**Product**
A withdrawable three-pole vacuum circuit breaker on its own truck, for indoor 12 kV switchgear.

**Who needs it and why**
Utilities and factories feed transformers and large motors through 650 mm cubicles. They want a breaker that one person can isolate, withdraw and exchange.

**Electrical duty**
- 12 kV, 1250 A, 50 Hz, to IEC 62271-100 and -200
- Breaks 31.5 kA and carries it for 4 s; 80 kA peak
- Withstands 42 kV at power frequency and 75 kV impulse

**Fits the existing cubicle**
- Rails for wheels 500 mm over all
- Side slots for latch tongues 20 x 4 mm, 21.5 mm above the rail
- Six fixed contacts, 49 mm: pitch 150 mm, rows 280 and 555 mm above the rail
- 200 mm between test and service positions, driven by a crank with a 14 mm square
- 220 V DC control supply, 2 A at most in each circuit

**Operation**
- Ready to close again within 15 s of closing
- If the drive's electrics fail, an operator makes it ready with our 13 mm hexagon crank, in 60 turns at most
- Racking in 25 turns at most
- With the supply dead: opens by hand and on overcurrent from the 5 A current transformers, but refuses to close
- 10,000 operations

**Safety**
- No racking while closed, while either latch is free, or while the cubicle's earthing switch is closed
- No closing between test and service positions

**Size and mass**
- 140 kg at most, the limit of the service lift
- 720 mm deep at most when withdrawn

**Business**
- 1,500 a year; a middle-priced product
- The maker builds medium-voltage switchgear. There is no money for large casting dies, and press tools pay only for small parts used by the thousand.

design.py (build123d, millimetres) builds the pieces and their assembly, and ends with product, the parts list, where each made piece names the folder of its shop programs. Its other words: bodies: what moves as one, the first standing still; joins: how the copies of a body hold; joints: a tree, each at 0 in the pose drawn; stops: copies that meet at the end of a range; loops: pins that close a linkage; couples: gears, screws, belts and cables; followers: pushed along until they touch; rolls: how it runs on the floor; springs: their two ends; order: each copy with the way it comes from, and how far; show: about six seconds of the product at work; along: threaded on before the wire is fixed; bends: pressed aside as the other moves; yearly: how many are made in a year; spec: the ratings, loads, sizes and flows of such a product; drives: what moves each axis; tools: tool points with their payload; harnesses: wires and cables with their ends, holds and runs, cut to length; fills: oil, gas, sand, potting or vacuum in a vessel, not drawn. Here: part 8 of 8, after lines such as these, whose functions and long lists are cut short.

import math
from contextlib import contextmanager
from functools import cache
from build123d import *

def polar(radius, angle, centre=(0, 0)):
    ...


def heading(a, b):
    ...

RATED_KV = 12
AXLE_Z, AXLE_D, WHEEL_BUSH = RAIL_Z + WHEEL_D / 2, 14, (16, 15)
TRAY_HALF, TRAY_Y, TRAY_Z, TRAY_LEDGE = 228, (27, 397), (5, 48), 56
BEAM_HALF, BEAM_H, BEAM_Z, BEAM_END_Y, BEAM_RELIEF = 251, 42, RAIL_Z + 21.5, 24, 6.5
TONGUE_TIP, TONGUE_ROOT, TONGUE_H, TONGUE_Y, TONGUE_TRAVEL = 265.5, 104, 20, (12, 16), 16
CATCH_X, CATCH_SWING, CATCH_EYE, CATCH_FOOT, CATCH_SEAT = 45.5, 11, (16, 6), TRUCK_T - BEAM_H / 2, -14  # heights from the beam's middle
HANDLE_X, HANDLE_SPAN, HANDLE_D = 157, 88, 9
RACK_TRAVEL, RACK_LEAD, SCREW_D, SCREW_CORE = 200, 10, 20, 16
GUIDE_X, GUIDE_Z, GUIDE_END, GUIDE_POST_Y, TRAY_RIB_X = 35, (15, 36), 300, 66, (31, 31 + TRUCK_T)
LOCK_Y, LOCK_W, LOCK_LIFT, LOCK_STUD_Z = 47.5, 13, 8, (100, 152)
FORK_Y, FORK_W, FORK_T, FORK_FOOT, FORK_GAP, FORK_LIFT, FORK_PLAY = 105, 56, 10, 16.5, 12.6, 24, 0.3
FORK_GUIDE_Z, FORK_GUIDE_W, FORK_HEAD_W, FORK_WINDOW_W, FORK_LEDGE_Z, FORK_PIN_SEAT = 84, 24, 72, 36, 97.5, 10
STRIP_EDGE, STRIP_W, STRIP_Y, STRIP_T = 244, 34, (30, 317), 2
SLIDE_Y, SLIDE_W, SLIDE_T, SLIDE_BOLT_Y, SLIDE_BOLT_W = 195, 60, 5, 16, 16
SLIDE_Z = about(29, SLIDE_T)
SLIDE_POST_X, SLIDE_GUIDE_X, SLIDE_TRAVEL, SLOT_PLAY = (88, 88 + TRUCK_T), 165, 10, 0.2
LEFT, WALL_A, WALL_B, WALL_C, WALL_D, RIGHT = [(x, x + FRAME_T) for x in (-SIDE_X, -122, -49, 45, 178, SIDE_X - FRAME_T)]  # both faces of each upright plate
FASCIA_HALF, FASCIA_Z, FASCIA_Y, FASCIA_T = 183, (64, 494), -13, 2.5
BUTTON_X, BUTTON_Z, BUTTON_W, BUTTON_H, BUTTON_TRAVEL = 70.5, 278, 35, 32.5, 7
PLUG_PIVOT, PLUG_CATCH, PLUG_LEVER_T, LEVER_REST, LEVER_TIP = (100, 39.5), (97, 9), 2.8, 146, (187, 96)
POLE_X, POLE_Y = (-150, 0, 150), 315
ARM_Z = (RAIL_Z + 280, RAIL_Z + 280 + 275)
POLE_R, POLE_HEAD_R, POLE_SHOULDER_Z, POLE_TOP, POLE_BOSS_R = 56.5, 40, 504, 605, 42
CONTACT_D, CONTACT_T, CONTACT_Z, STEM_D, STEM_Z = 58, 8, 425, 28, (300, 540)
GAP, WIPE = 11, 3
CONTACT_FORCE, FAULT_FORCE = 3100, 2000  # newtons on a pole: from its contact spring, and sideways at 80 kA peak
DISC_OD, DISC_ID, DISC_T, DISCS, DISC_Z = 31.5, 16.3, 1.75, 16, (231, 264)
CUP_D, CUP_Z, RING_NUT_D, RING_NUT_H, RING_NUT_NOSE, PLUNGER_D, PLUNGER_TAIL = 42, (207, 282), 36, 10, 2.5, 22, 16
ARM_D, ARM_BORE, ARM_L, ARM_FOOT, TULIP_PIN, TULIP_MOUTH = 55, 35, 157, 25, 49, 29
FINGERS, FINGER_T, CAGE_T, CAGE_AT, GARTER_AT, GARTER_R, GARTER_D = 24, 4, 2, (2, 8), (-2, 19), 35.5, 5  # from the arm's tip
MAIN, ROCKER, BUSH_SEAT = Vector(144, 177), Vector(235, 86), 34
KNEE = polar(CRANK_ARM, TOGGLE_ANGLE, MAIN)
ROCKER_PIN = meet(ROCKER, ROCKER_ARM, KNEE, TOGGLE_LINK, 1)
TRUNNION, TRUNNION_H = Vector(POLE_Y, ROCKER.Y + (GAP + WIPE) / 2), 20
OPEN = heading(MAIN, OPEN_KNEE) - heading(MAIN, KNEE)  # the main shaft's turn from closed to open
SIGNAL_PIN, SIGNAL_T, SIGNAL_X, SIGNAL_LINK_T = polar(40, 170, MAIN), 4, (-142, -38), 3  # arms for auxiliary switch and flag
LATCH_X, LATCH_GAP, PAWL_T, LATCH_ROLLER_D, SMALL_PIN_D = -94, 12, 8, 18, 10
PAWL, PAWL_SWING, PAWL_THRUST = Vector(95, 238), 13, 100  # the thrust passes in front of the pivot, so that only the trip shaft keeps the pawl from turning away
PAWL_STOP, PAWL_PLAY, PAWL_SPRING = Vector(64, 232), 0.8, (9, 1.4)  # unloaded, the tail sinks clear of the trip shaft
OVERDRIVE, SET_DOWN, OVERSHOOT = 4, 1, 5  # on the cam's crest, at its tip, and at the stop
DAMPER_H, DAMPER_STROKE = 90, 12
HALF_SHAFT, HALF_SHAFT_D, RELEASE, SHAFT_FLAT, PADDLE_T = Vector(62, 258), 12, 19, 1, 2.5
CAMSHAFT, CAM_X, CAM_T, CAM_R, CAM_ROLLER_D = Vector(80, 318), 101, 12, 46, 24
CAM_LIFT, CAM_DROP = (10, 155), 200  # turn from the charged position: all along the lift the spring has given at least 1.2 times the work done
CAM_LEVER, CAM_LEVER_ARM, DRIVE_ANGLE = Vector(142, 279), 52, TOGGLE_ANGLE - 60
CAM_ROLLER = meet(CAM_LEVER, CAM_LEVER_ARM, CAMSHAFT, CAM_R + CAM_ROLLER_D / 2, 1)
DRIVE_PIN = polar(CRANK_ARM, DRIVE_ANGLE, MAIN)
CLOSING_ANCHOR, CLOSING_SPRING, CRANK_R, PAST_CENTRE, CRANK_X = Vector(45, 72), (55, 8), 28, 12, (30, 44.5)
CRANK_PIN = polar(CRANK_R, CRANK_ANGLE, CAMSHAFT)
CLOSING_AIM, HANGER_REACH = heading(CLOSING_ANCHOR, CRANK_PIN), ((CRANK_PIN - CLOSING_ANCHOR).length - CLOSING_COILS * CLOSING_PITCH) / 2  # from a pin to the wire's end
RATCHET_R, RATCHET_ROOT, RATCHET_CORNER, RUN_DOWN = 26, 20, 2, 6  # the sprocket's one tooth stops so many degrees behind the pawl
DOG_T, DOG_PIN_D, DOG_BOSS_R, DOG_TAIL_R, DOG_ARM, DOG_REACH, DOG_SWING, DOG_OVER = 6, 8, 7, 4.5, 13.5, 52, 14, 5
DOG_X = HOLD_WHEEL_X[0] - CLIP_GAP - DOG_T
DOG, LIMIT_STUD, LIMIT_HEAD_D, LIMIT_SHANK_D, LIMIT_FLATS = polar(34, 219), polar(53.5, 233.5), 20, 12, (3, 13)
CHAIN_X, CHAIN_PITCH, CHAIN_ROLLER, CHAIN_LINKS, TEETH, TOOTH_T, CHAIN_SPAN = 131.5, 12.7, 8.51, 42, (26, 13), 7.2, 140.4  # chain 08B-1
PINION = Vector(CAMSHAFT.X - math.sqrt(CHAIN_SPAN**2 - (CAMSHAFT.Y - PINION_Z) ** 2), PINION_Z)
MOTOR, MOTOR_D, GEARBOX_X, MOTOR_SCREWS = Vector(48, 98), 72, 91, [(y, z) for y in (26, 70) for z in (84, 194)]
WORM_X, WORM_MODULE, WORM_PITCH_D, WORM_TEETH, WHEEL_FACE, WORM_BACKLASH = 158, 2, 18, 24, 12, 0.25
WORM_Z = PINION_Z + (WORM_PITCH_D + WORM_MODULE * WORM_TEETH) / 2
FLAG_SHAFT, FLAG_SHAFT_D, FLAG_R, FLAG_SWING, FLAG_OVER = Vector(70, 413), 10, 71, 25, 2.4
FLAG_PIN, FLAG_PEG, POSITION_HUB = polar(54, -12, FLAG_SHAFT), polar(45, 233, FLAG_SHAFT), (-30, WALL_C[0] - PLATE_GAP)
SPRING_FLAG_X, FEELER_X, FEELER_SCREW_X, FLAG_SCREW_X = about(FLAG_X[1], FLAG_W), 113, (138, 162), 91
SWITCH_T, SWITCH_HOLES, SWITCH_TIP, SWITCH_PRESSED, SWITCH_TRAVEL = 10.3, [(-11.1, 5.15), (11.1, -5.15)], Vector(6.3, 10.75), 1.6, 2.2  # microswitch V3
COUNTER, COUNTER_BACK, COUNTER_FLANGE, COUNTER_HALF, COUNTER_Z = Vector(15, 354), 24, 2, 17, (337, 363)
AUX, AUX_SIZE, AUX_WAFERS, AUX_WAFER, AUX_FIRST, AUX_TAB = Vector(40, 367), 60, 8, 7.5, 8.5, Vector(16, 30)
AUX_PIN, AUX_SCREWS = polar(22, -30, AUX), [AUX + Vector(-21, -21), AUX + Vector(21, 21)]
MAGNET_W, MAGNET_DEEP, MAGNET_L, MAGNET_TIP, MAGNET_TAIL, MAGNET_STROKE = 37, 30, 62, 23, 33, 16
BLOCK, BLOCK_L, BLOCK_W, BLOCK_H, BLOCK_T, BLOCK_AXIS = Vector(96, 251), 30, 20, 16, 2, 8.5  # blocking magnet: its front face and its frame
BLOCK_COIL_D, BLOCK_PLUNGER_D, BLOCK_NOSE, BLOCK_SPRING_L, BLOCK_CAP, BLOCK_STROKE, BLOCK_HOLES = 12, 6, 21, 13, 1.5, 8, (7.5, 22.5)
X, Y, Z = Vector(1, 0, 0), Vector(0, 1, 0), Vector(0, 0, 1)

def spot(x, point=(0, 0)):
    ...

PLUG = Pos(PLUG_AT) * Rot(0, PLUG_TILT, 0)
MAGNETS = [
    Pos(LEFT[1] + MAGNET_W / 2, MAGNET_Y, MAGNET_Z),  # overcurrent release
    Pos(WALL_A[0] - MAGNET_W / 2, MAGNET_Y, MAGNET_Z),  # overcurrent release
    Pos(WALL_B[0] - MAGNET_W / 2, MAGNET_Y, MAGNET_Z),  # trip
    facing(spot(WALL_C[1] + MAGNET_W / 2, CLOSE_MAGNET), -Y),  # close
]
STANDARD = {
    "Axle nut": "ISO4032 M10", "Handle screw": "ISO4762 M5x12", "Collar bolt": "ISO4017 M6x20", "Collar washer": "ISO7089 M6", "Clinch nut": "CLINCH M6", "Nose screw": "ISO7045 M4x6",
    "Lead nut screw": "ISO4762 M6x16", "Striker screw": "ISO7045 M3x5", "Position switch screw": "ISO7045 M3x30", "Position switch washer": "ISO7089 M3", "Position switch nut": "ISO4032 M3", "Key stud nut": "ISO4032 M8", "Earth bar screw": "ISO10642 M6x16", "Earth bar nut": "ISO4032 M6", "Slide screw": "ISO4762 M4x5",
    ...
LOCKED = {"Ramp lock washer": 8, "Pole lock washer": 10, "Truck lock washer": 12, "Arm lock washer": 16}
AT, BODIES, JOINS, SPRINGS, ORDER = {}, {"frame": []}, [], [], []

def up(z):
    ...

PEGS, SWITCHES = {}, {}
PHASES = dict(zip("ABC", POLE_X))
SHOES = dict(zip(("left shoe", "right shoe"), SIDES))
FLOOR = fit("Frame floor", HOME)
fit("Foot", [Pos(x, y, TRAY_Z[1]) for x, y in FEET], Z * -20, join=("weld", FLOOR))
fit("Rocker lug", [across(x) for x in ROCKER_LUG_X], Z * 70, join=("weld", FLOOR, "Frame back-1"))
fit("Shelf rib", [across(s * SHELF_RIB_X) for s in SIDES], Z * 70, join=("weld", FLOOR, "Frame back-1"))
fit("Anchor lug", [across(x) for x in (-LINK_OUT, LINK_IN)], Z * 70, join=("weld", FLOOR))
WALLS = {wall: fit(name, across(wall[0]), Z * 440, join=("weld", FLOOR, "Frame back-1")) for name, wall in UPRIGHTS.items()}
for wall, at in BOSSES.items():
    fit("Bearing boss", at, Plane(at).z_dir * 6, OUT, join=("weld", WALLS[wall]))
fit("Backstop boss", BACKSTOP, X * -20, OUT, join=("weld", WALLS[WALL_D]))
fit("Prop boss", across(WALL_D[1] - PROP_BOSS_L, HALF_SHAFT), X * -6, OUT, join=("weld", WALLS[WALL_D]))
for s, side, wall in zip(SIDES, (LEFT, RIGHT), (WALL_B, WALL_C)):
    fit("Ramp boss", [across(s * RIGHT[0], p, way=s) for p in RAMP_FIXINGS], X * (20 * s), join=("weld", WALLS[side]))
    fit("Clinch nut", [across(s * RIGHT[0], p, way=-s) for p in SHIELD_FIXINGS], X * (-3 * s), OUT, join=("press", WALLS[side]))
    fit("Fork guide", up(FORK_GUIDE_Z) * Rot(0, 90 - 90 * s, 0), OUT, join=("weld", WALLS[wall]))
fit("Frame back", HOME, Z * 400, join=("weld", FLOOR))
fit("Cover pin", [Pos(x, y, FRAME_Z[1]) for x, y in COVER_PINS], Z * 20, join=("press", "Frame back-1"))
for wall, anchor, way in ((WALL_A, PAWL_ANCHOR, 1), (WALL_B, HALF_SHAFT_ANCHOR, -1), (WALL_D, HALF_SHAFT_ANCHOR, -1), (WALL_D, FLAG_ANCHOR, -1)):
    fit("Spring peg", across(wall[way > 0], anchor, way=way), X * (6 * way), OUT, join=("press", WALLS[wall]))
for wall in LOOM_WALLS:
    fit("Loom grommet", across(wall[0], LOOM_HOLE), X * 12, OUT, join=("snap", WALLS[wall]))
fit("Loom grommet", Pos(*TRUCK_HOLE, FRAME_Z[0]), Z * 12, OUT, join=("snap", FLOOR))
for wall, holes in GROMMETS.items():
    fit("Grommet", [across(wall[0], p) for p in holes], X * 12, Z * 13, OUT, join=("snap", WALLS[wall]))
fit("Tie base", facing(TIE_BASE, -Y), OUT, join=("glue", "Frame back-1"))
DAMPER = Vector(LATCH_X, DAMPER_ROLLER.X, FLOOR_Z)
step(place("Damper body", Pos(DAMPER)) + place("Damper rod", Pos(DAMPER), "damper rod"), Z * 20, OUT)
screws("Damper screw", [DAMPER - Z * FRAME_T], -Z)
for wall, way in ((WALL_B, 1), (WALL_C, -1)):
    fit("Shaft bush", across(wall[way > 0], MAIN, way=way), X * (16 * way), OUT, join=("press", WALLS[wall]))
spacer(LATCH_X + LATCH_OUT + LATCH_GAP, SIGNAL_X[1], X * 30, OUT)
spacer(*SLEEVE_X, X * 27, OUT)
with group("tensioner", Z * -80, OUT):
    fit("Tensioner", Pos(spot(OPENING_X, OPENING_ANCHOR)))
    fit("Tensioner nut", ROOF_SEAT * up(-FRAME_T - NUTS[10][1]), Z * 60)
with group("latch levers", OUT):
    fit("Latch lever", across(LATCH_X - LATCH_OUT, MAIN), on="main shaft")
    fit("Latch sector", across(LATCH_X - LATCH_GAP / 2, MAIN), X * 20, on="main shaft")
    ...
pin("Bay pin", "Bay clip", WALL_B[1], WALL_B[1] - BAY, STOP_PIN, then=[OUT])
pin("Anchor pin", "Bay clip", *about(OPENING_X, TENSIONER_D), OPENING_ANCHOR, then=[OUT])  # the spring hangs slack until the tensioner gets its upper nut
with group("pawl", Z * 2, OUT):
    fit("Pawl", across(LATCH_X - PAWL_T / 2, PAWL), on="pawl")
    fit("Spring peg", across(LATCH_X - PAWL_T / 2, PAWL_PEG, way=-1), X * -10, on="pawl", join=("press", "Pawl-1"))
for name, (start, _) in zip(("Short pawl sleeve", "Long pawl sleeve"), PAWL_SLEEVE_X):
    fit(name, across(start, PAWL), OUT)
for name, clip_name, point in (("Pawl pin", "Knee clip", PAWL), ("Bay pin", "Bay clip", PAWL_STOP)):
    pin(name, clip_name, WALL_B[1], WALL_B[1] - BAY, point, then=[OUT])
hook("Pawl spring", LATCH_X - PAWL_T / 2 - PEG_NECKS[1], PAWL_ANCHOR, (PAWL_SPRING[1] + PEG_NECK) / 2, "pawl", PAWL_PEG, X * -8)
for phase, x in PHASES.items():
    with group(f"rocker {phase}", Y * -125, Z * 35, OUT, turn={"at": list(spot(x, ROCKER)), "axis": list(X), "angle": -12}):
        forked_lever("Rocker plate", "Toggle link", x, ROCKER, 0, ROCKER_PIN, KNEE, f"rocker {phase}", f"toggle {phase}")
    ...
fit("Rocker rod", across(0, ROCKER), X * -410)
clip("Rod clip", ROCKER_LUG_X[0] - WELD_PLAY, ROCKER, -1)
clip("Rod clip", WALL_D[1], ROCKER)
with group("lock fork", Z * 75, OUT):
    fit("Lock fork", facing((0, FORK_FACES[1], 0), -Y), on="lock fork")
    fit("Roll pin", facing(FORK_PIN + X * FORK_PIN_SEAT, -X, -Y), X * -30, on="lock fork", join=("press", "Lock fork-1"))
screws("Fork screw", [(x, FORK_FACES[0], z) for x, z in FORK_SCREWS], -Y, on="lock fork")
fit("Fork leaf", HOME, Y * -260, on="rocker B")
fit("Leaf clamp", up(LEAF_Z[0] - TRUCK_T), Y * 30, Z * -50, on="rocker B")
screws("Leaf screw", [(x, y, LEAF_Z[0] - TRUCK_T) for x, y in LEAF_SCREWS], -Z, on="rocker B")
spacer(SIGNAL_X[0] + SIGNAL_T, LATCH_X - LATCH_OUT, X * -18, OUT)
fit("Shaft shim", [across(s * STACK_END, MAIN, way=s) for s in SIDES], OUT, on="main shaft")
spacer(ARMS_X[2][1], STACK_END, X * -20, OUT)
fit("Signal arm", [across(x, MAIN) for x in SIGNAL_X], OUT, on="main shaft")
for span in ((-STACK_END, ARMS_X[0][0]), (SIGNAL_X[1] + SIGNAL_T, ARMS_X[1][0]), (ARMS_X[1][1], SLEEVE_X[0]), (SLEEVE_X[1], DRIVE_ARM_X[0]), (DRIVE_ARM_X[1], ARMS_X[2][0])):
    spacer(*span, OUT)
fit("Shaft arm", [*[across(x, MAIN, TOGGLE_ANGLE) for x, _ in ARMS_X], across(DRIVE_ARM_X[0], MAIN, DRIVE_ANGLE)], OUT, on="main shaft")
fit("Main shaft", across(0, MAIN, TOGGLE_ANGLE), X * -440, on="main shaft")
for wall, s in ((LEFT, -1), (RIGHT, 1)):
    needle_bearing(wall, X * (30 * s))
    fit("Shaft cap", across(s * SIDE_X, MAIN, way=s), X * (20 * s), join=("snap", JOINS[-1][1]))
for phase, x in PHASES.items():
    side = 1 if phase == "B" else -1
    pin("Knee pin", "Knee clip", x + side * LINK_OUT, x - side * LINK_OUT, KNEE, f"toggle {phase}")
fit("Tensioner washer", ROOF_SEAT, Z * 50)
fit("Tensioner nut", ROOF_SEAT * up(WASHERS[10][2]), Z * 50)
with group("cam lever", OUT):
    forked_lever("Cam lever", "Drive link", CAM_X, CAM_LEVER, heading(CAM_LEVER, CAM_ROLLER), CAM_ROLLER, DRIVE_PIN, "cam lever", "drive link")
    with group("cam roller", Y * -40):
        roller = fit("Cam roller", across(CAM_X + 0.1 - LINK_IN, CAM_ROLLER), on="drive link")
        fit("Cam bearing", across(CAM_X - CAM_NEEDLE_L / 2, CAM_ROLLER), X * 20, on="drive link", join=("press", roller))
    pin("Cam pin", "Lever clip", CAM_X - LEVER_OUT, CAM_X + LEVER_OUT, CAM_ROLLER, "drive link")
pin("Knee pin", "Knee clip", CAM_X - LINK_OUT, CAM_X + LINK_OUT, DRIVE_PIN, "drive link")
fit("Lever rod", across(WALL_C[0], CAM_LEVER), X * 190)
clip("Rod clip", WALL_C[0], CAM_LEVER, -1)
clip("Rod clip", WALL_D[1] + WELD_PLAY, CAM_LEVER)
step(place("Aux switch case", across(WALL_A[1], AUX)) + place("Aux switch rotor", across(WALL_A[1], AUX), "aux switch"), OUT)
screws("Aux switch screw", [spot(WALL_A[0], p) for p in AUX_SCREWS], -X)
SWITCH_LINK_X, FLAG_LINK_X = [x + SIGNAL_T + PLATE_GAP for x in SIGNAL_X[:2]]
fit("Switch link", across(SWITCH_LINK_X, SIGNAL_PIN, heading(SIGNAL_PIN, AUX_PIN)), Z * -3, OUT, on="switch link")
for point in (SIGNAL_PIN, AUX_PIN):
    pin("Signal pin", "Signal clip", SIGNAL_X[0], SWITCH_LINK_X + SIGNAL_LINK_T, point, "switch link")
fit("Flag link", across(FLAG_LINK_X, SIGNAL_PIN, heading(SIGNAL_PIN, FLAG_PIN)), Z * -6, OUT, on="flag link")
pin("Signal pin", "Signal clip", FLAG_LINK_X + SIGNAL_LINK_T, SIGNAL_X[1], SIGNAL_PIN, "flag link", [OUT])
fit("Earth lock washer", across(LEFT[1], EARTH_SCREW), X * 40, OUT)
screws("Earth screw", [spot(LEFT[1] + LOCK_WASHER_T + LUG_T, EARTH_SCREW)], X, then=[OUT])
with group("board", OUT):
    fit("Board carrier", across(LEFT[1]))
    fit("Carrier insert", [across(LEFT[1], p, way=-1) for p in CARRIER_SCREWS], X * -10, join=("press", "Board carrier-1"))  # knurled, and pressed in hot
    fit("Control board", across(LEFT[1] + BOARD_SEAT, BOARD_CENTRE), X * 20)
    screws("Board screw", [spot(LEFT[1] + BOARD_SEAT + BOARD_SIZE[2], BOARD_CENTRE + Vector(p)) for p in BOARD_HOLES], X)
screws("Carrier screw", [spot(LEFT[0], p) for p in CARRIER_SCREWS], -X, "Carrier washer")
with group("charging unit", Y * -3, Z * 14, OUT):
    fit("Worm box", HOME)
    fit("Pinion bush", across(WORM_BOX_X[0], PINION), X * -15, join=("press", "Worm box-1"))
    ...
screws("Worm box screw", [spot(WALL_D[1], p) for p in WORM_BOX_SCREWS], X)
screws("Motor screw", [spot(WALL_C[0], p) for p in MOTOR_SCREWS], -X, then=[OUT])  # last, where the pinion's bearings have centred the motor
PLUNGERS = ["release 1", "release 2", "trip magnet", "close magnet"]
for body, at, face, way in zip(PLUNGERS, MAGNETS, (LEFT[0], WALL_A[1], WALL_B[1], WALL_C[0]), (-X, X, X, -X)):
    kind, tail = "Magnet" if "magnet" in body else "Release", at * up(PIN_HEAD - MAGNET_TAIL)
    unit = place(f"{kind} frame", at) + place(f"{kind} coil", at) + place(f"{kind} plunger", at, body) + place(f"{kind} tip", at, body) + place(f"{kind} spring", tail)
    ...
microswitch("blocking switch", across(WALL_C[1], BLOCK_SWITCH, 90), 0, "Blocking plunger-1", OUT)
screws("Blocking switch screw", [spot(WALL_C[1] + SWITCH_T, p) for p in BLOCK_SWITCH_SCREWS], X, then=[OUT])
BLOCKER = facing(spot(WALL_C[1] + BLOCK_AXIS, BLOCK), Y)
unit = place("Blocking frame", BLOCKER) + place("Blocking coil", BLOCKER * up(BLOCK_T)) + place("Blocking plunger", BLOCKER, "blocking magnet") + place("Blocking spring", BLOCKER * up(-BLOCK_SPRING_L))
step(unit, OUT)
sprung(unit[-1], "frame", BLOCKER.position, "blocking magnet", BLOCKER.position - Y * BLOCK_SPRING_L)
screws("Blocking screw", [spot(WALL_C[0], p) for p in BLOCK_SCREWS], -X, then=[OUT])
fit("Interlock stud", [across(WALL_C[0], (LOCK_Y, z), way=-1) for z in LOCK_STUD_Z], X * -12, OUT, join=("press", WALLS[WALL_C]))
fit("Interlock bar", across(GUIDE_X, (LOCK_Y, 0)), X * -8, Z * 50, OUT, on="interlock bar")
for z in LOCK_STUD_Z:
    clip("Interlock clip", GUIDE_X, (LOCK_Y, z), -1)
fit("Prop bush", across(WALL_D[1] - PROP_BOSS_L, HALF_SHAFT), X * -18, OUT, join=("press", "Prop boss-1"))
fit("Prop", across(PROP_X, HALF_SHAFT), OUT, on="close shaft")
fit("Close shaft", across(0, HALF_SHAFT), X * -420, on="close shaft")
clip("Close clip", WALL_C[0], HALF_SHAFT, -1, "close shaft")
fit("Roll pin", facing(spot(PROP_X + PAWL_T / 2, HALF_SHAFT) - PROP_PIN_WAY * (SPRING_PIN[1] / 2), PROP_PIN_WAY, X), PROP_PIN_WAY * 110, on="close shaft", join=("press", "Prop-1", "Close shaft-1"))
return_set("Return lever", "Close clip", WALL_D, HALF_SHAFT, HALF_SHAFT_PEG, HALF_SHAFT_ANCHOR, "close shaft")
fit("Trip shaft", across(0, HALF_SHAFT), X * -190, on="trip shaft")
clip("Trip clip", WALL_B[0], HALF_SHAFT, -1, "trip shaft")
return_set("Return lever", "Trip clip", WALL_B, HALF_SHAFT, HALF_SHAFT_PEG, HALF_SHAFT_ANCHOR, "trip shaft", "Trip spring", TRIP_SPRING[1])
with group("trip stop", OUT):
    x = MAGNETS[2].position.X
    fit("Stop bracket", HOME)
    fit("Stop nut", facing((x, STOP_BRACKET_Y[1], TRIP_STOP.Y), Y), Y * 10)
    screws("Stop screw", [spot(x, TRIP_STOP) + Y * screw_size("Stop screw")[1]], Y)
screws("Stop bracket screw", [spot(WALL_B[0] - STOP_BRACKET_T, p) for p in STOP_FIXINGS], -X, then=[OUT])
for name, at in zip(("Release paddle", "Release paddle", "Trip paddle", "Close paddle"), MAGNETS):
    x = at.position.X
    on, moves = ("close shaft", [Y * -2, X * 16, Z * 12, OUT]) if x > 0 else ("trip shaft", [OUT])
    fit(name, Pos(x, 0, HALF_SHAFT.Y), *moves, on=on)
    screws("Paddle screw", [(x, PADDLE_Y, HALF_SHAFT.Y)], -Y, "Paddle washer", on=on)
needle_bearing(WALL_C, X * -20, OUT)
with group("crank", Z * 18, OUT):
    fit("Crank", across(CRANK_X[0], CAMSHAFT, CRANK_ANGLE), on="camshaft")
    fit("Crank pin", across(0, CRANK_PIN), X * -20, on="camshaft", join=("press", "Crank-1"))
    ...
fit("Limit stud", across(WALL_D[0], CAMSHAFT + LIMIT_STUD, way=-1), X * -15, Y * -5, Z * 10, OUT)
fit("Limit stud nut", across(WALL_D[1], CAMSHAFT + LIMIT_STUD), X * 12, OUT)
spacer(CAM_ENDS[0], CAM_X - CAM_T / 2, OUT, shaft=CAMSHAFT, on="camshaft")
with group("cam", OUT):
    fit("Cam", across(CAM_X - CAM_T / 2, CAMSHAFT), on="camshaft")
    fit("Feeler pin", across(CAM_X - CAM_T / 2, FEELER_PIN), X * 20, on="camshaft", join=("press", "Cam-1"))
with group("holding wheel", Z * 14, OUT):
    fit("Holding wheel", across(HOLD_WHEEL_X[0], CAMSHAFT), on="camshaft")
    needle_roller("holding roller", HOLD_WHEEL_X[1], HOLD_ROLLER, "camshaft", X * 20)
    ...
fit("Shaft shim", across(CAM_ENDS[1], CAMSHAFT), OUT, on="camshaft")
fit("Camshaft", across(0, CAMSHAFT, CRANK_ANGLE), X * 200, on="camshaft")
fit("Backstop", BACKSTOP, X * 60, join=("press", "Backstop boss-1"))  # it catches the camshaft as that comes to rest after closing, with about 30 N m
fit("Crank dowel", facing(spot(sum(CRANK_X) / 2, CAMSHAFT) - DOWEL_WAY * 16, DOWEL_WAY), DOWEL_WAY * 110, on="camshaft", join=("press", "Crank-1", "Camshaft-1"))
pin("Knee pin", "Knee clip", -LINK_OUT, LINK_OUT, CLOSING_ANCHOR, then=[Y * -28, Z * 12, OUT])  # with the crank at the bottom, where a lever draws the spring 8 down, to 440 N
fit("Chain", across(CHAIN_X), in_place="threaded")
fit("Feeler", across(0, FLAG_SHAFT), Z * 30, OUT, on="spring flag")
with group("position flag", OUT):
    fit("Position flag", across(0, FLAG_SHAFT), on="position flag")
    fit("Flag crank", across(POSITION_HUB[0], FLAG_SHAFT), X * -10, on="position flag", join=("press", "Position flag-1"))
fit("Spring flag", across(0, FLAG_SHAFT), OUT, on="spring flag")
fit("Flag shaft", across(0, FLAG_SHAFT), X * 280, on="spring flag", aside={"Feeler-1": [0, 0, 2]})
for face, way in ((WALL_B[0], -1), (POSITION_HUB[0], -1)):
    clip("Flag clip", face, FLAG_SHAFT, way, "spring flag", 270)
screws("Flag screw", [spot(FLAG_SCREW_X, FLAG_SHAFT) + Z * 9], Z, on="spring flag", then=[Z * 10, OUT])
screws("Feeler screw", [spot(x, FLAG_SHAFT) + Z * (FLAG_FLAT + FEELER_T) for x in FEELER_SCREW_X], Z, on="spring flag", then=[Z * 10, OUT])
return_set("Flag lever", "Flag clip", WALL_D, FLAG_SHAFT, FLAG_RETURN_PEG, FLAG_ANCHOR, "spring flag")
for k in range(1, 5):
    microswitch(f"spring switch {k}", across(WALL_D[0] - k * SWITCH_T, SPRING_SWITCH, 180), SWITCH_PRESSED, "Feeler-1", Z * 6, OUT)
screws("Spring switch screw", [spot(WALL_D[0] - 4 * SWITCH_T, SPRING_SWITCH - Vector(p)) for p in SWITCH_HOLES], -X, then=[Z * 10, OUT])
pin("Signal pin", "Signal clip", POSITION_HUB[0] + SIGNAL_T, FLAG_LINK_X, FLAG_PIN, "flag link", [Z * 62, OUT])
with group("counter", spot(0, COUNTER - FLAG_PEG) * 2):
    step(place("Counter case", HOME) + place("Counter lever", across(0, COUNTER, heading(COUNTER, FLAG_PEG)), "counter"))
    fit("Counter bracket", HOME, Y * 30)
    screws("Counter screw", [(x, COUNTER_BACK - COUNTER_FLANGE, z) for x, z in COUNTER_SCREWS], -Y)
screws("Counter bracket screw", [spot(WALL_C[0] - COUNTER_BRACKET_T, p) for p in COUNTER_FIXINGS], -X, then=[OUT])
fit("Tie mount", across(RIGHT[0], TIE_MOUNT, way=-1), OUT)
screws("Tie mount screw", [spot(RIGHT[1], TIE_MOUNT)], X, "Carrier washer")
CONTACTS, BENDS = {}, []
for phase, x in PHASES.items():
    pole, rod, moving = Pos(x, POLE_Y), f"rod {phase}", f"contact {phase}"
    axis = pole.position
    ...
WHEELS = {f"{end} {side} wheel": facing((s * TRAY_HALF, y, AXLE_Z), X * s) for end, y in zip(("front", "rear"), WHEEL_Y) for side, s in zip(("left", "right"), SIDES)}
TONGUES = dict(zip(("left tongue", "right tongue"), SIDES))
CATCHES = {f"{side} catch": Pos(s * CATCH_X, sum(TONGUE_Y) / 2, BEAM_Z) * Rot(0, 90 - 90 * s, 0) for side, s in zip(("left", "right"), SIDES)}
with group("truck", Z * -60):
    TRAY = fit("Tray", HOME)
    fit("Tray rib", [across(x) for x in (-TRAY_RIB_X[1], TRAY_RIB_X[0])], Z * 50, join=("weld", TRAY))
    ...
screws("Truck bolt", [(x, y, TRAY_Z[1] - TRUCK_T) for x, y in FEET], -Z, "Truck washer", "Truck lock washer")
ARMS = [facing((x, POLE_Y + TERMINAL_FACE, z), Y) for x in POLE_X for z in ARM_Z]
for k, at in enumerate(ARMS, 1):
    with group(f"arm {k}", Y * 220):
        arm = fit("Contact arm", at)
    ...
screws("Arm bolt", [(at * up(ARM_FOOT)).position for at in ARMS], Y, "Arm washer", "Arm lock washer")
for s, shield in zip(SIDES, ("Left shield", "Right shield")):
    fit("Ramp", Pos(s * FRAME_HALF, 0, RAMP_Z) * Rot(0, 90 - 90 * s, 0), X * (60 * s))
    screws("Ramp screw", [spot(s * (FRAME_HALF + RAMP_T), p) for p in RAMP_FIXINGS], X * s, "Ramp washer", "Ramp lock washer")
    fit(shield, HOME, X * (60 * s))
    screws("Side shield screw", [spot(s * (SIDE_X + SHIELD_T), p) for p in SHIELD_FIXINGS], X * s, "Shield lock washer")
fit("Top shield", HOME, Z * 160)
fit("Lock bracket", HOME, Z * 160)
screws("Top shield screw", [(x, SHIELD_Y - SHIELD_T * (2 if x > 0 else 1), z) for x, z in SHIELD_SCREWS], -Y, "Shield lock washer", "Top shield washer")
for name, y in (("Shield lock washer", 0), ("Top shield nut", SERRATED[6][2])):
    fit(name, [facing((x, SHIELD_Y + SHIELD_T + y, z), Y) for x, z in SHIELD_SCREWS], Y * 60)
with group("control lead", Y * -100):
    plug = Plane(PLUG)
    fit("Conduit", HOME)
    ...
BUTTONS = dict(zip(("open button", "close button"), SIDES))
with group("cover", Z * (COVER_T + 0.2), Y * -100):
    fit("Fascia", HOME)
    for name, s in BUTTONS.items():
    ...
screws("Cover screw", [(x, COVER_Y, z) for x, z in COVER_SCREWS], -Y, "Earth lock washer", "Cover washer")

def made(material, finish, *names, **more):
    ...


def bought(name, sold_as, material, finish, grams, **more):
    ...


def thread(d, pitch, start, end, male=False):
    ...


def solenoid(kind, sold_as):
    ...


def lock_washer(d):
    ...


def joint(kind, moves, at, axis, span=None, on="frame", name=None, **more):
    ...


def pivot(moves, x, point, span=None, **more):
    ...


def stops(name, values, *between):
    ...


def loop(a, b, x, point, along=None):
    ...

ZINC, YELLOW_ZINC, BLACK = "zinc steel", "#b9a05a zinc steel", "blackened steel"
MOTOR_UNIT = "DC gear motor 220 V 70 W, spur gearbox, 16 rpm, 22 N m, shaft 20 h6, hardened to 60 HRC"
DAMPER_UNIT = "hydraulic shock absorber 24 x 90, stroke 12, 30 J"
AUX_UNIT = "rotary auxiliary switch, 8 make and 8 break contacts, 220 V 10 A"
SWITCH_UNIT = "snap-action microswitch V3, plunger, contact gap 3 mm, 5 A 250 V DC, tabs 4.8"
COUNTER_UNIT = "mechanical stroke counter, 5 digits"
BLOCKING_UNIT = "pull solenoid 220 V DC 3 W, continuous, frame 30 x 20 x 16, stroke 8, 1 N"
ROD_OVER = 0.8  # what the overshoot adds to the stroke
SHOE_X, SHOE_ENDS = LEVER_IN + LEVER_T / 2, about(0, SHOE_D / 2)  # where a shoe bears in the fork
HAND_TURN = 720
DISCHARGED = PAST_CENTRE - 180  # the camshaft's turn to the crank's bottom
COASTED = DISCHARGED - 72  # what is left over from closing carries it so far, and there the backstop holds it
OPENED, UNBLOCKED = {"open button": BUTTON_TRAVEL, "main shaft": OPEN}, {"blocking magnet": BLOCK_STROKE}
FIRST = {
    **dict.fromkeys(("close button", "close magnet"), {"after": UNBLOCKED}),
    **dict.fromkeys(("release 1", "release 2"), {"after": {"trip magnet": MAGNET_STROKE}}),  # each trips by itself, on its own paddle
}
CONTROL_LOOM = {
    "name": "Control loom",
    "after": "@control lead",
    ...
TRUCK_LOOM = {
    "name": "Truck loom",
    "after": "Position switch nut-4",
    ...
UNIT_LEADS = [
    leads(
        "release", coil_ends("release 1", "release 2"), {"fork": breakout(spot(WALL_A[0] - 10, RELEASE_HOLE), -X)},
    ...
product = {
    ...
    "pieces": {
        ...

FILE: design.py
        **bought("Disc stack", f"stack of {DISCS} disc springs DIN 2093 A 31.5", "spring steel", BLACK, 125),
        **bought("Foil washer", "conical spring washer DIN 6796 M8, 8.4 x 18 x 2", "spring steel", ZINC, 3.1),
        **bought("Stem washer", "conical spring washer DIN 6796 M12, 13 x 29 x 3", "spring steel", ZINC, 12.4),
        **bought("Garter spring", "garter spring 66 x 5, stainless, non-magnetic", "stainless steel 304", "stainless steel", 14),
        # drive
        **made("steel C45", ZINC, "Main shaft", "Camshaft", "Rocker rod", "Lever rod", "Shaft arm", "Worm", "Trunnion", "Tensioner", "Limit stud"),
        **made("alloy steel 42CrMo4", ZINC, "Knee pin", "Lever pin", "Opening pin", "Bay pin", "Anchor pin", "Pawl pin", "Crank pin", "Trip shaft", "Close shaft", "Lock fork"),
        **made("case-hardening steel 16MnCr5", BLACK, "Cam", "Pawl", "Prop", "Roller", "Cam roller", "Cam pin", "Latch roller", "Roller pin", "Holding pin", "Pinion", "Drive pawl", "Drive pawl pin"),
        **made("steel C45", BLACK, "Sprocket", "Crank", "Holding wheel"),
        **made("mild steel S235", ZINC, "Signal arm", "Latch lever", "Latch sector", "Toggle link", "Drive link", "Cam lever", "Lever hub", "Return lever", "Flag lever", "Flag crank", "Interlock bar", "Leaf seat", "Leaf clamp", "Switch link", "Flag link"),
        **made("mild steel S235", YELLOW_ZINC, *[name for name in AT if name.startswith("Spacer")]),
        **made("structural steel S355", ZINC, "Release paddle", "Trip paddle", "Close paddle", "Rocker plate", "Spring hanger"),
        **made("steel DC01", ZINC, "Stop bracket", "Feeler", "Counter bracket"),
        **made("free-cutting steel 11SMnPb30", ZINC, "Cover pin", "Push rod", "Spring sleeve", "Short pawl sleeve", "Long pawl sleeve", "Spring post", "Link stay", "Spring peg", "Interlock stud", "Catch stud", "Flag shaft", "Signal pin"),
        **made("aluminium 6061-T6", "aluminium", "Worm box"),
        **made("spring steel", BLACK, "Opening spring", "Fork leaf"),
        **bought("Closing spring", "continuous-length extension spring 8 x 55, close wound, SiCr wire EN 10270-2, initial tension 200 N, cut to 19 coils, free length 160", "spring steel", BLACK, 1110),
        **made("spring steel", ZINC, "Pawl spring", "Drive pawl spring", "Return spring", "Trip spring", "Button spring", "Tongue spring", "Catch spring"),
        **made("ABS", "#b5202c plastic", "Position flag"),
        **made("ABS", "#e8672c plastic", "Spring flag"),
        **made("FR4", "#1f6b45 plastic", "Control board"),
        **bought("Loom grommet", "push-in rubber grommet for a hole of 22 in 4 sheet, bore 15", "rubber", "black rubber", 3),
        **bought("Grommet", "push-in rubber grommet for a hole of 16 in 4 sheet, bore 11", "rubber", "black rubber", 1.8),
        **bought("Earth lock washer", "serrated lock washer DIN 6798 A 5.3", "spring steel", ZINC, 0.2),
        **bought("Shield lock washer", "serrated lock washer DIN 6798 A 6.4", "spring steel", ZINC, 0.3),
        **bought("Shaft shim", "shim ring 26 x 37 x 1, steel, DIN 988", "steel DC01", "steel", 4.3),
        **bought("Tie base", "self-adhesive cable tie mount 28 x 28", "PA6", "black plastic", 2.5),
        **bought("Tie mount", "cable tie mount 14 x 14 with M4 insert", "PA6", "white plastic", 2.8, threads=[thread(4, 0.7, Z * 0, Z * 6)]),
        **bought("Needle bearing", "drawn cup needle bearing HK2012, 20 x 26 x 12", "bearing steel 100Cr6", "steel", 14),
        **bought("Roller bearing", "drawn cup needle bearing HK1010, 10 x 14 x 10", "bearing steel 100Cr6", "steel", 4.1),
        **bought("Cam bearing", "drawn cup needle bearing HK1212, 12 x 18 x 12", "bearing steel 100Cr6", "steel", 9.1),
        **bought("Shaft bush", "flanged composite bush 30 x 34 x 16, flange 42", "sintered bronze", "bronze", 31),
        **bought("Clutch", "drawn cup roller clutch HF2016, 20 x 26 x 16, 28.5 N m", "bearing steel 100Cr6", "steel", 20),
        **bought("Motor clutch", "drawn cup roller clutch with bearings HFL2026, 20 x 26 x 26, 28.5 N m", "bearing steel 100Cr6", "steel", 30),
        **bought("Backstop", "drawn cup roller clutch with bearings HFL2530, 25 x 32 x 30, 66 N m", "bearing steel 100Cr6", "steel", 44),
        **bought("Prop bush", "wrapped composite bush 12 x 14 x 15", "sintered bronze", "bronze", 4.6),
        **bought("Stop dowel", "slotted spring pin ISO 8752 6 x 26, heavy duty, 26.04 kN", "spring steel", "oiled spring steel", 3.4),
        **bought("Roll pin", "slotted spring pin ISO 8752 3 x 20, heavy duty, 6.32 kN", "spring steel", "oiled spring steel", 0.66, flexible=True),
        **bought("Chain", "roller chain 08B-1, simplex", "steel C45", BLACK, 375),
        **bought("Motor case", MOTOR_UNIT, "aluminium A380", "aluminium", 2500, threads=[thread(6, 1, spot(WALL_C[1], p), spot(WALL_C[1] + 12, p)) for p in MOTOR_SCREWS]),
        **bought("Motor shaft", MOTOR_UNIT, "case-hardening steel 16MnCr5", "steel", 175),
        **bought("Damper body", DAMPER_UNIT, "steel C45", ZINC, 240, threads=[thread(10, 1.5, Z * 0, Z * 16)]),
        **bought("Damper rod", DAMPER_UNIT, "steel C45", "chrome", 33),
        **bought("Aux switch case", AUX_UNIT, "PBT-GF30", "#d9dcd2 plastic", 330, threads=[thread(5, 0.8, p - AUX, p - AUX + Z * 10) for p in AUX_SCREWS]),
        **bought("Aux switch rotor", AUX_UNIT, "mild steel S235", ZINC, 40),
        **bought("Microswitch body", SWITCH_UNIT, "PBT-GF30", "#27407a plastic", 6.1),

        **bought("Microswitch plunger", SWITCH_UNIT, "PBT-GF30", "red plastic", 0.1),
        **bought("Counter case", COUNTER_UNIT, "ABS", "black plastic", 35),
        **bought("Counter lever", COUNTER_UNIT, "steel DC01", ZINC, 5),
        **solenoid("Magnet", "push solenoid 220 V DC 220 W, short-time, stroke 16, 30 N"),
        **solenoid("Release", "push solenoid 5 A AC 40 W, short-time, stroke 16, 30 N"),
        **bought("Blocking frame", BLOCKING_UNIT, "steel DC01", ZINC, 17, threads=[thread(3, 0.5, (-BLOCK_AXIS, 0, z), (BLOCK_T - BLOCK_AXIS, 0, z)) for z in BLOCK_HOLES]),
        **bought("Blocking coil", BLOCKING_UNIT, "copper", "#d98a12 plastic", 14),
        **bought("Blocking plunger", BLOCKING_UNIT, "mild steel S235", ZINC, 12),
        **bought("Blocking spring", BLOCKING_UNIT, "spring steel", ZINC, 0.2),
        # fasteners
        **{name: {"bought": size, "finish": ZINC} for name, size in STANDARD.items()},
        **{name: lock_washer(d) for name, d in LOCKED.items()},
        **bought("Worm circlip", "shaft circlip DIN 471 15 x 1, groove 14.3 x 1.1", "spring steel", BLACK, 0.7),
        **bought("Cover washer", "large or penny washer ISO7093 M5, 15 x 1, zinc steel", "mild steel S235", ZINC, 1.2),
    },
    "bodies": BODIES,
    "joins": JOINS,
    "joints": [
        joint("slide", "beam", (0, TRAY_Y[0], BEAM_Z), -Y, (0, RACK_TRAVEL), name="racking", after=OPENED),  # the beam stays locked in the cubicle, and all else moves
        joint("hinge", "lead screw", (0, 0, BEAM_Z), Y, (0, 360 * RACK_TRAVEL / RACK_LEAD), "beam", after=OPENED),
        *[joint("slide", name, (s * HANDLE_X, sum(TONGUE_Y) / 2, BEAM_Z), X * -s, (0, TONGUE_TRAVEL), "beam") for name, s in TONGUES.items()],
        *[joint("hinge", name, at.position, Plane(at).z_dir, (0, CATCH_SWING), "beam") for name, at in CATCHES.items()],
        joint("slide", "earthing slide", (STRIP_EDGE, SLIDE_Y, sum(SLIDE_Z) / 2), -X, (0, SLIDE_TRAVEL)),
        *[joint("hinge", name, (at * up(WHEEL_BUSH[1] / 2)).position, X) for name, at in WHEELS.items()],
        pivot("main shaft", 0, MAIN, (OPEN, OVERSHOOT), after={"open button": BUTTON_TRAVEL}, holds_by=["Pawl-1", "Latch roller-1"]),  # the cam closes it, the springs open it, and the trip shaft holds the pawl
        *[pivot(f"toggle {phase}", x, KNEE, on="main shaft") for phase, x in PHASES.items()],
        *[pivot(f"rocker {phase}", x, ROCKER) for phase, x in PHASES.items()],
        *[joint("slide", f"rod {phase}", (x, POLE_Y, CUP_Z[1]), Z, (-GAP - WIPE, ROD_OVER)) for phase, x in PHASES.items()],
        *[joint("slide", f"contact {phase}", (x, POLE_Y, CUP_Z[1]), Z, (-ROD_OVER, WIPE), f"rod {phase}", f"wipe {phase}") for phase, x in PHASES.items()],
        *[pivot(f"{side} {phase}", x + s * SHOE_X, TRUNNION, on=f"rod {phase}") for phase, x in PHASES.items() for side, s in SHOES.items()],
        pivot("drive link", CAM_X, DRIVE_PIN, on="main shaft"),
        pivot("cam lever", CAM_X, CAM_LEVER),
        pivot("camshaft", CAM_X, CAMSHAFT, after={**UNBLOCKED, "close button": BUTTON_TRAVEL, "main shaft": OVERDRIVE}, holds_by=["Prop-1", "Latch roller-3"]),  # the backstop lets it turn one way only: its spring drives the first half turn, in which it overdrives the main shaft itself; it coasts on, and the drive pawl takes it the rest
        pivot("anchor hanger", 0, CLOSING_ANCHOR),
        joint("slide", "crank hanger", spot(0, CRANK_PIN), spot(0, polar(1, CLOSING_AIM)), (-2 * CRANK_R, 1), "anchor hanger", "closing spring"),  # the taut spring keeps both hangers in its line
        pivot("sprocket", CHAIN_X, CAMSHAFT),
        pivot("drive pawl", DOG_X + DOG_T / 2, CAMSHAFT + DOG, (-DOG_SWING, DOG_OVER), on="camshaft"),
        pivot("pinion", CHAIN_X, PINION),
        pivot("worm wheel", WORM_X, PINION),  # its clutch drives the pinion one way and stops it running back
        joint("hinge", "hand worm", (WORM_X, PINION.X, WORM_Z), Y),
        pivot("pawl", LATCH_X, PAWL, (-PAWL_SWING, PAWL_PLAY)),
        pivot("trip shaft", LATCH_X, HALF_SHAFT, (-RELEASE, 0)),
        pivot("close shaft", CAM_X, HALF_SHAFT, (-RELEASE, 0)),
        *[joint("slide", name, (s * BUTTON_X, FASCIA_Y, BUTTON_Z), Y, (0, BUTTON_TRAVEL), **FIRST.get(name, {})) for name, s in BUTTONS.items()],
        *[joint("slide", name, at.position, Plane(at).z_dir, (0, MAGNET_STROKE), **FIRST.get(name, {})) for name, at in zip(PLUNGERS, MAGNETS)],
        joint("slide", "blocking magnet", BLOCKER.position, Y, (0, BLOCK_STROKE)),
        joint("slide", "damper rod", DAMPER + Z * DAMPER_H, Z, (-DAMPER_STROKE, 0)),
        joint("slide", "interlock bar", (GUIDE_X, LOCK_Y, LOCK_STUD_Z[0]), Z, (0, LOCK_LIFT)),
        joint("slide", "lock fork", (0, FORK_Y, FORK_GUIDE_Z), Z, (0, FORK_LIFT)),
        pivot("switch link", SWITCH_LINK_X, SIGNAL_PIN, on="main shaft"),
        pivot("aux switch", WALL_A[1], AUX),
        pivot("flag link", FLAG_LINK_X, SIGNAL_PIN, on="main shaft"),
        pivot("position flag", 0, FLAG_SHAFT),
        pivot("counter", 12, COUNTER),
        pivot("spring flag", FLAG_SCREW_X, FLAG_SHAFT, (-FLAG_SWING, FLAG_OVER)),
        *[joint("slide", name, at.position, Plane(at).y_dir, (pressed - SWITCH_TRAVEL, pressed)) for name, (at, pressed, _) in SWITCHES.items()],
        joint("hinge", "plug lever", (PLUG * Pos(PLUG_PIVOT[0], 0, PLUG_PIVOT[1])).position, -Y, (0, 103), holds_by="hand"),
    ],
    "stops": [
        *stops("racking", [0], "Beam-1", TRAY),
        *stops("racking", [RACK_TRAVEL], "Stop ring-1", "Lead nut-1"),
        *[stop for k, name in enumerate(TONGUES, 1) for stop in stops(name, (0, TONGUE_TRAVEL), f"Handle-{k}", "Beam-1")],
        *[stop for k, name in enumerate(CATCHES, 1) for stop in stops(name, [CATCH_SWING], f"Tongue catch-{k}", f"Tongue-{k}")],
        *stops("earthing slide", [0], "Slide screw-1", "Slide post-1"),
        *stops("earthing slide", [SLIDE_TRAVEL], "Earthing slide-1", "Slide post-1"),
        *stops("main shaft", (OPEN, OVERSHOOT), "Latch lever-1", "Bay pin-1"),
        *stops("pawl", [PAWL_PLAY], "Pawl-1", "Bay pin-2"),
        *stops("drive pawl", [DOG_OVER], "Drive pawl-1", "Drive pawl stop-1"),
        *stops("lock fork", [0], "Lock fork-1", "Fork guide-1"),
        *stops("lock fork", [FORK_LIFT], "Fork screw-1", FLOOR),
        *stops("trip shaft", [0], PEGS["trip shaft"], WALLS[WALL_B]),
        *stops("trip shaft", [-RELEASE], "Trip paddle-1", "Stop screw-1"),
        *stops("close shaft", [0], "Prop-1", "Limit stud-1"),
        *stops("close shaft", [-RELEASE], PEGS["close shaft"], WALLS[WALL_D]),
    ],
    "loops": [
        *[loop(f"toggle {phase}", f"rocker {phase}", x, ROCKER_PIN) for phase, x in PHASES.items()],
        *[loop(f"rocker {phase}", f"{side} {phase}", x + s * SHOE_X, polar(end, heading(ROCKER, TRUNNION), TRUNNION), TRUNNION - ROCKER) for phase, x in PHASES.items() for side, s in SHOES.items() for end in SHOE_ENDS[s > 0 :]],
        loop("drive link", "cam lever", CAM_X, CAM_ROLLER),
        loop("crank hanger", "camshaft", 0, CRANK_PIN),
        loop("switch link", "aux switch", SWITCH_LINK_X, AUX_PIN),
        loop("flag link", "position flag", FLAG_LINK_X + SIGNAL_LINK_T, FLAG_PIN),
        loop("counter", "position flag", 21, FLAG_PEG, FLAG_PEG - COUNTER),
    ],
    "couples": [
        {"follows": "racking", "drive": "lead screw", "ratio": RACK_LEAD / 360, "between": ["Lead nut-1", "Lead screw-1"], "left": True},
        {"follows": "pinion", "drive": "sprocket", "between": ["Pinion-1", "Sprocket-1"], "belt": "Chain-1"},
        {"follows": "worm wheel", "drive": "hand worm", "ratio": -1 / WORM_TEETH, "between": ["Worm wheel-1", "Worm-1"]},
    ],
    "followers": [
        {"joint": "trip shaft", "between": ["Trip paddle-1", "Push rod-1", "Magnet tip-1"], "toward": 1},  # both releases and the pawl's tail bear on it too
        {"joint": "close shaft", "between": ["Close paddle-1", "Push rod-2", "Magnet tip-2"], "toward": 1},
        {"joint": "pawl", "between": ["Pawl-1", "Latch roller-1", "Latch sector-1"], "toward": 1},
        {"joint": "drive pawl", "between": ["Drive pawl-1", "Sprocket-1", "Limit stud-1"], "toward": -1},
        {"joint": "damper rod", "between": ["Damper rod-1", "Latch roller-2"], "toward": 1},
        {"joint": "interlock bar", "between": ["Interlock bar-1", "Guide rail-1"], "toward": -1},
        {"joint": "lock fork", "between": ["Roll pin-1", "Fork leaf-1"], "toward": -1},  # on a screw that is part turned it waits, and drops at the next flats
        {"joint": "spring flag", "between": ["Feeler-1", "Feeler pin-1"], "toward": -1},
        *[{"joint": f"wipe {phase}", "between": pair, "toward": 1} for phase, pair in CONTACTS.items()],
        *[{"joint": name, "between": [BODIES[name][0], by], "toward": 1} for name, (*_, by) in SWITCHES.items()],
        *[{"joint": name, "between": [BODIES[name][0], TRAY], "toward": 1} for name in CATCHES],
    ],
    "springs": SPRINGS,
    "bends": BENDS,
    "rolls": {"along": [0, 1, 0], "wheels": [[name, BODIES[name][0]] for name in WHEELS]},
    "drives": [
        {"joint": "sprocket", "by": ["Motor case-1", "Motor shaft-1"], "rated": 42, "peak": 80, "speed": 48, "brake": False},
        *[{"joint": name, "by": [BODIES[name][0].replace("plunger", "frame"), BODIES[name][0]], "rated": 30, "peak": 45, "speed": 800, "brake": False} for name in PLUNGERS],
        {"joint": "blocking magnet", "by": ["Blocking frame-1", "Blocking plunger-1"], "rated": 1, "peak": 6, "speed": 300, "brake": False},
    ],
    "tools": [{"on": moving, "at": [PHASES[phase], POLE_Y, CONTACT_Z], "payload_kg": 0} for phase, (moving, _) in CONTACTS.items()],
    "fills": [{"in": f"Envelope-{k}", "of": "vacuum", "litres": 0.5} for k in (1, 2, 3)],
    "harnesses": [CONTROL_LOOM, TRUCK_LOOM, *UNIT_LEADS],
    "order": ORDER,

    "show": [
        {"move": {"open button": BUTTON_TRAVEL}, "seconds": 0.3},
        {"move": {"main shaft": OPEN, "trip magnet": MAGNET_STROKE}, "seconds": 0.3},  # it is the pawl's tail that keeps the trip shaft turned, with the magnet off
        {"move": {"open button": 0, **dict.fromkeys(TONGUES, TONGUE_TRAVEL), "earthing slide": SLIDE_TRAVEL, "plug lever": 80}, "seconds": 0.6},
        {"move": {**dict.fromkeys(TONGUES, 0), "earthing slide": 0, "plug lever": 0}, "seconds": 0.6},
        {"move": {"lead screw": 360 * RACK_TRAVEL / RACK_LEAD, "roll": RACK_TRAVEL}, "seconds": 2, "steady": True},
        {"move": UNBLOCKED, "seconds": 0.1},
        {"move": {"close button": BUTTON_TRAVEL}, "seconds": 0.3},
        {"move": {"camshaft": -CAM_LIFT[0]}, "seconds": 0.1, "steady": True},
        {"move": {"camshaft": -(3 * CAM_LIFT[0] + CAM_LIFT[1]) / 4, "main shaft": (OPEN + OVERDRIVE) / 2}, "seconds": 0.15, "steady": True},
        {"move": {"camshaft": -(CAM_LIFT[0] + 3 * CAM_LIFT[1]) / 4, "main shaft": OVERDRIVE}, "seconds": 0.3, "steady": True},
        {"move": {"camshaft": DISCHARGED, "close button": 0, "trip magnet": 0}, "seconds": 0.3, "steady": True},
        {"move": {"camshaft": COASTED, "main shaft": 0}, "seconds": 0.2, "steady": True},
        {"move": {"hand worm": HAND_TURN, "sprocket": -HAND_TURN / WORM_TEETH * TEETH[1] / TEETH[0]}, "seconds": 0.5, "steady": True},
        {"move": {"sprocket": COASTED - RUN_DOWN}, "seconds": 0.5, "steady": True},
        *[{"move": {"sprocket": angle - RUN_DOWN, "camshaft": angle}, "seconds": 0.35, "steady": True} for angle in ((COASTED + PAST_CENTRE - 360) / 2, PAST_CENTRE - 360)],
        {"move": {"sprocket": -360, "camshaft": -360}, "seconds": 0.1, "steady": True},
    ],
    "spec": {
        "grams": 120000,
        "size": [2 * TONGUE_TIP, None, None],
        "volts": 1000 * RATED_KV,
        "amps": 1250,
        "hz": 50,
        "ka": 31.5,
        "bil_kv": 75,
        "watts_lost": 210,
        "cooling": "AN",
        "swap": {"pull": [0, -1, 0], "grip": "Handle-1", "release": "left tongue", "live": False, "tools": True},  # both handles and both tongues together
        "mates": [[f"Finger-{FINGERS * k + 1}", "tulip 49", list((at * up(ARM_L + TULIP_MOUTH)).position), list(Y)] for k, at in enumerate(ARMS)],
        "loads": [
            {"joint": "rod B", "newtons": CONTACT_FORCE},  # between rocker and pole: it stays within the frame
            {"on": "Pole body-2", "newtons": FAULT_FORCE, "way": list(X), "at": [-POLE_R, POLE_Y, sum(ARM_Z) / 2]},  # the outer poles take the opposite force, so that none reaches the truck
        ],
        "work": [
            {"drive": "lead screw", "by": "arm", "out": "racking", "travel": RACK_TRAVEL, "newtons": 800},
            {"drive": "main shaft", "by": "spring", "out": "rod B", "travel": GAP + WIPE},
        ],
    },
}
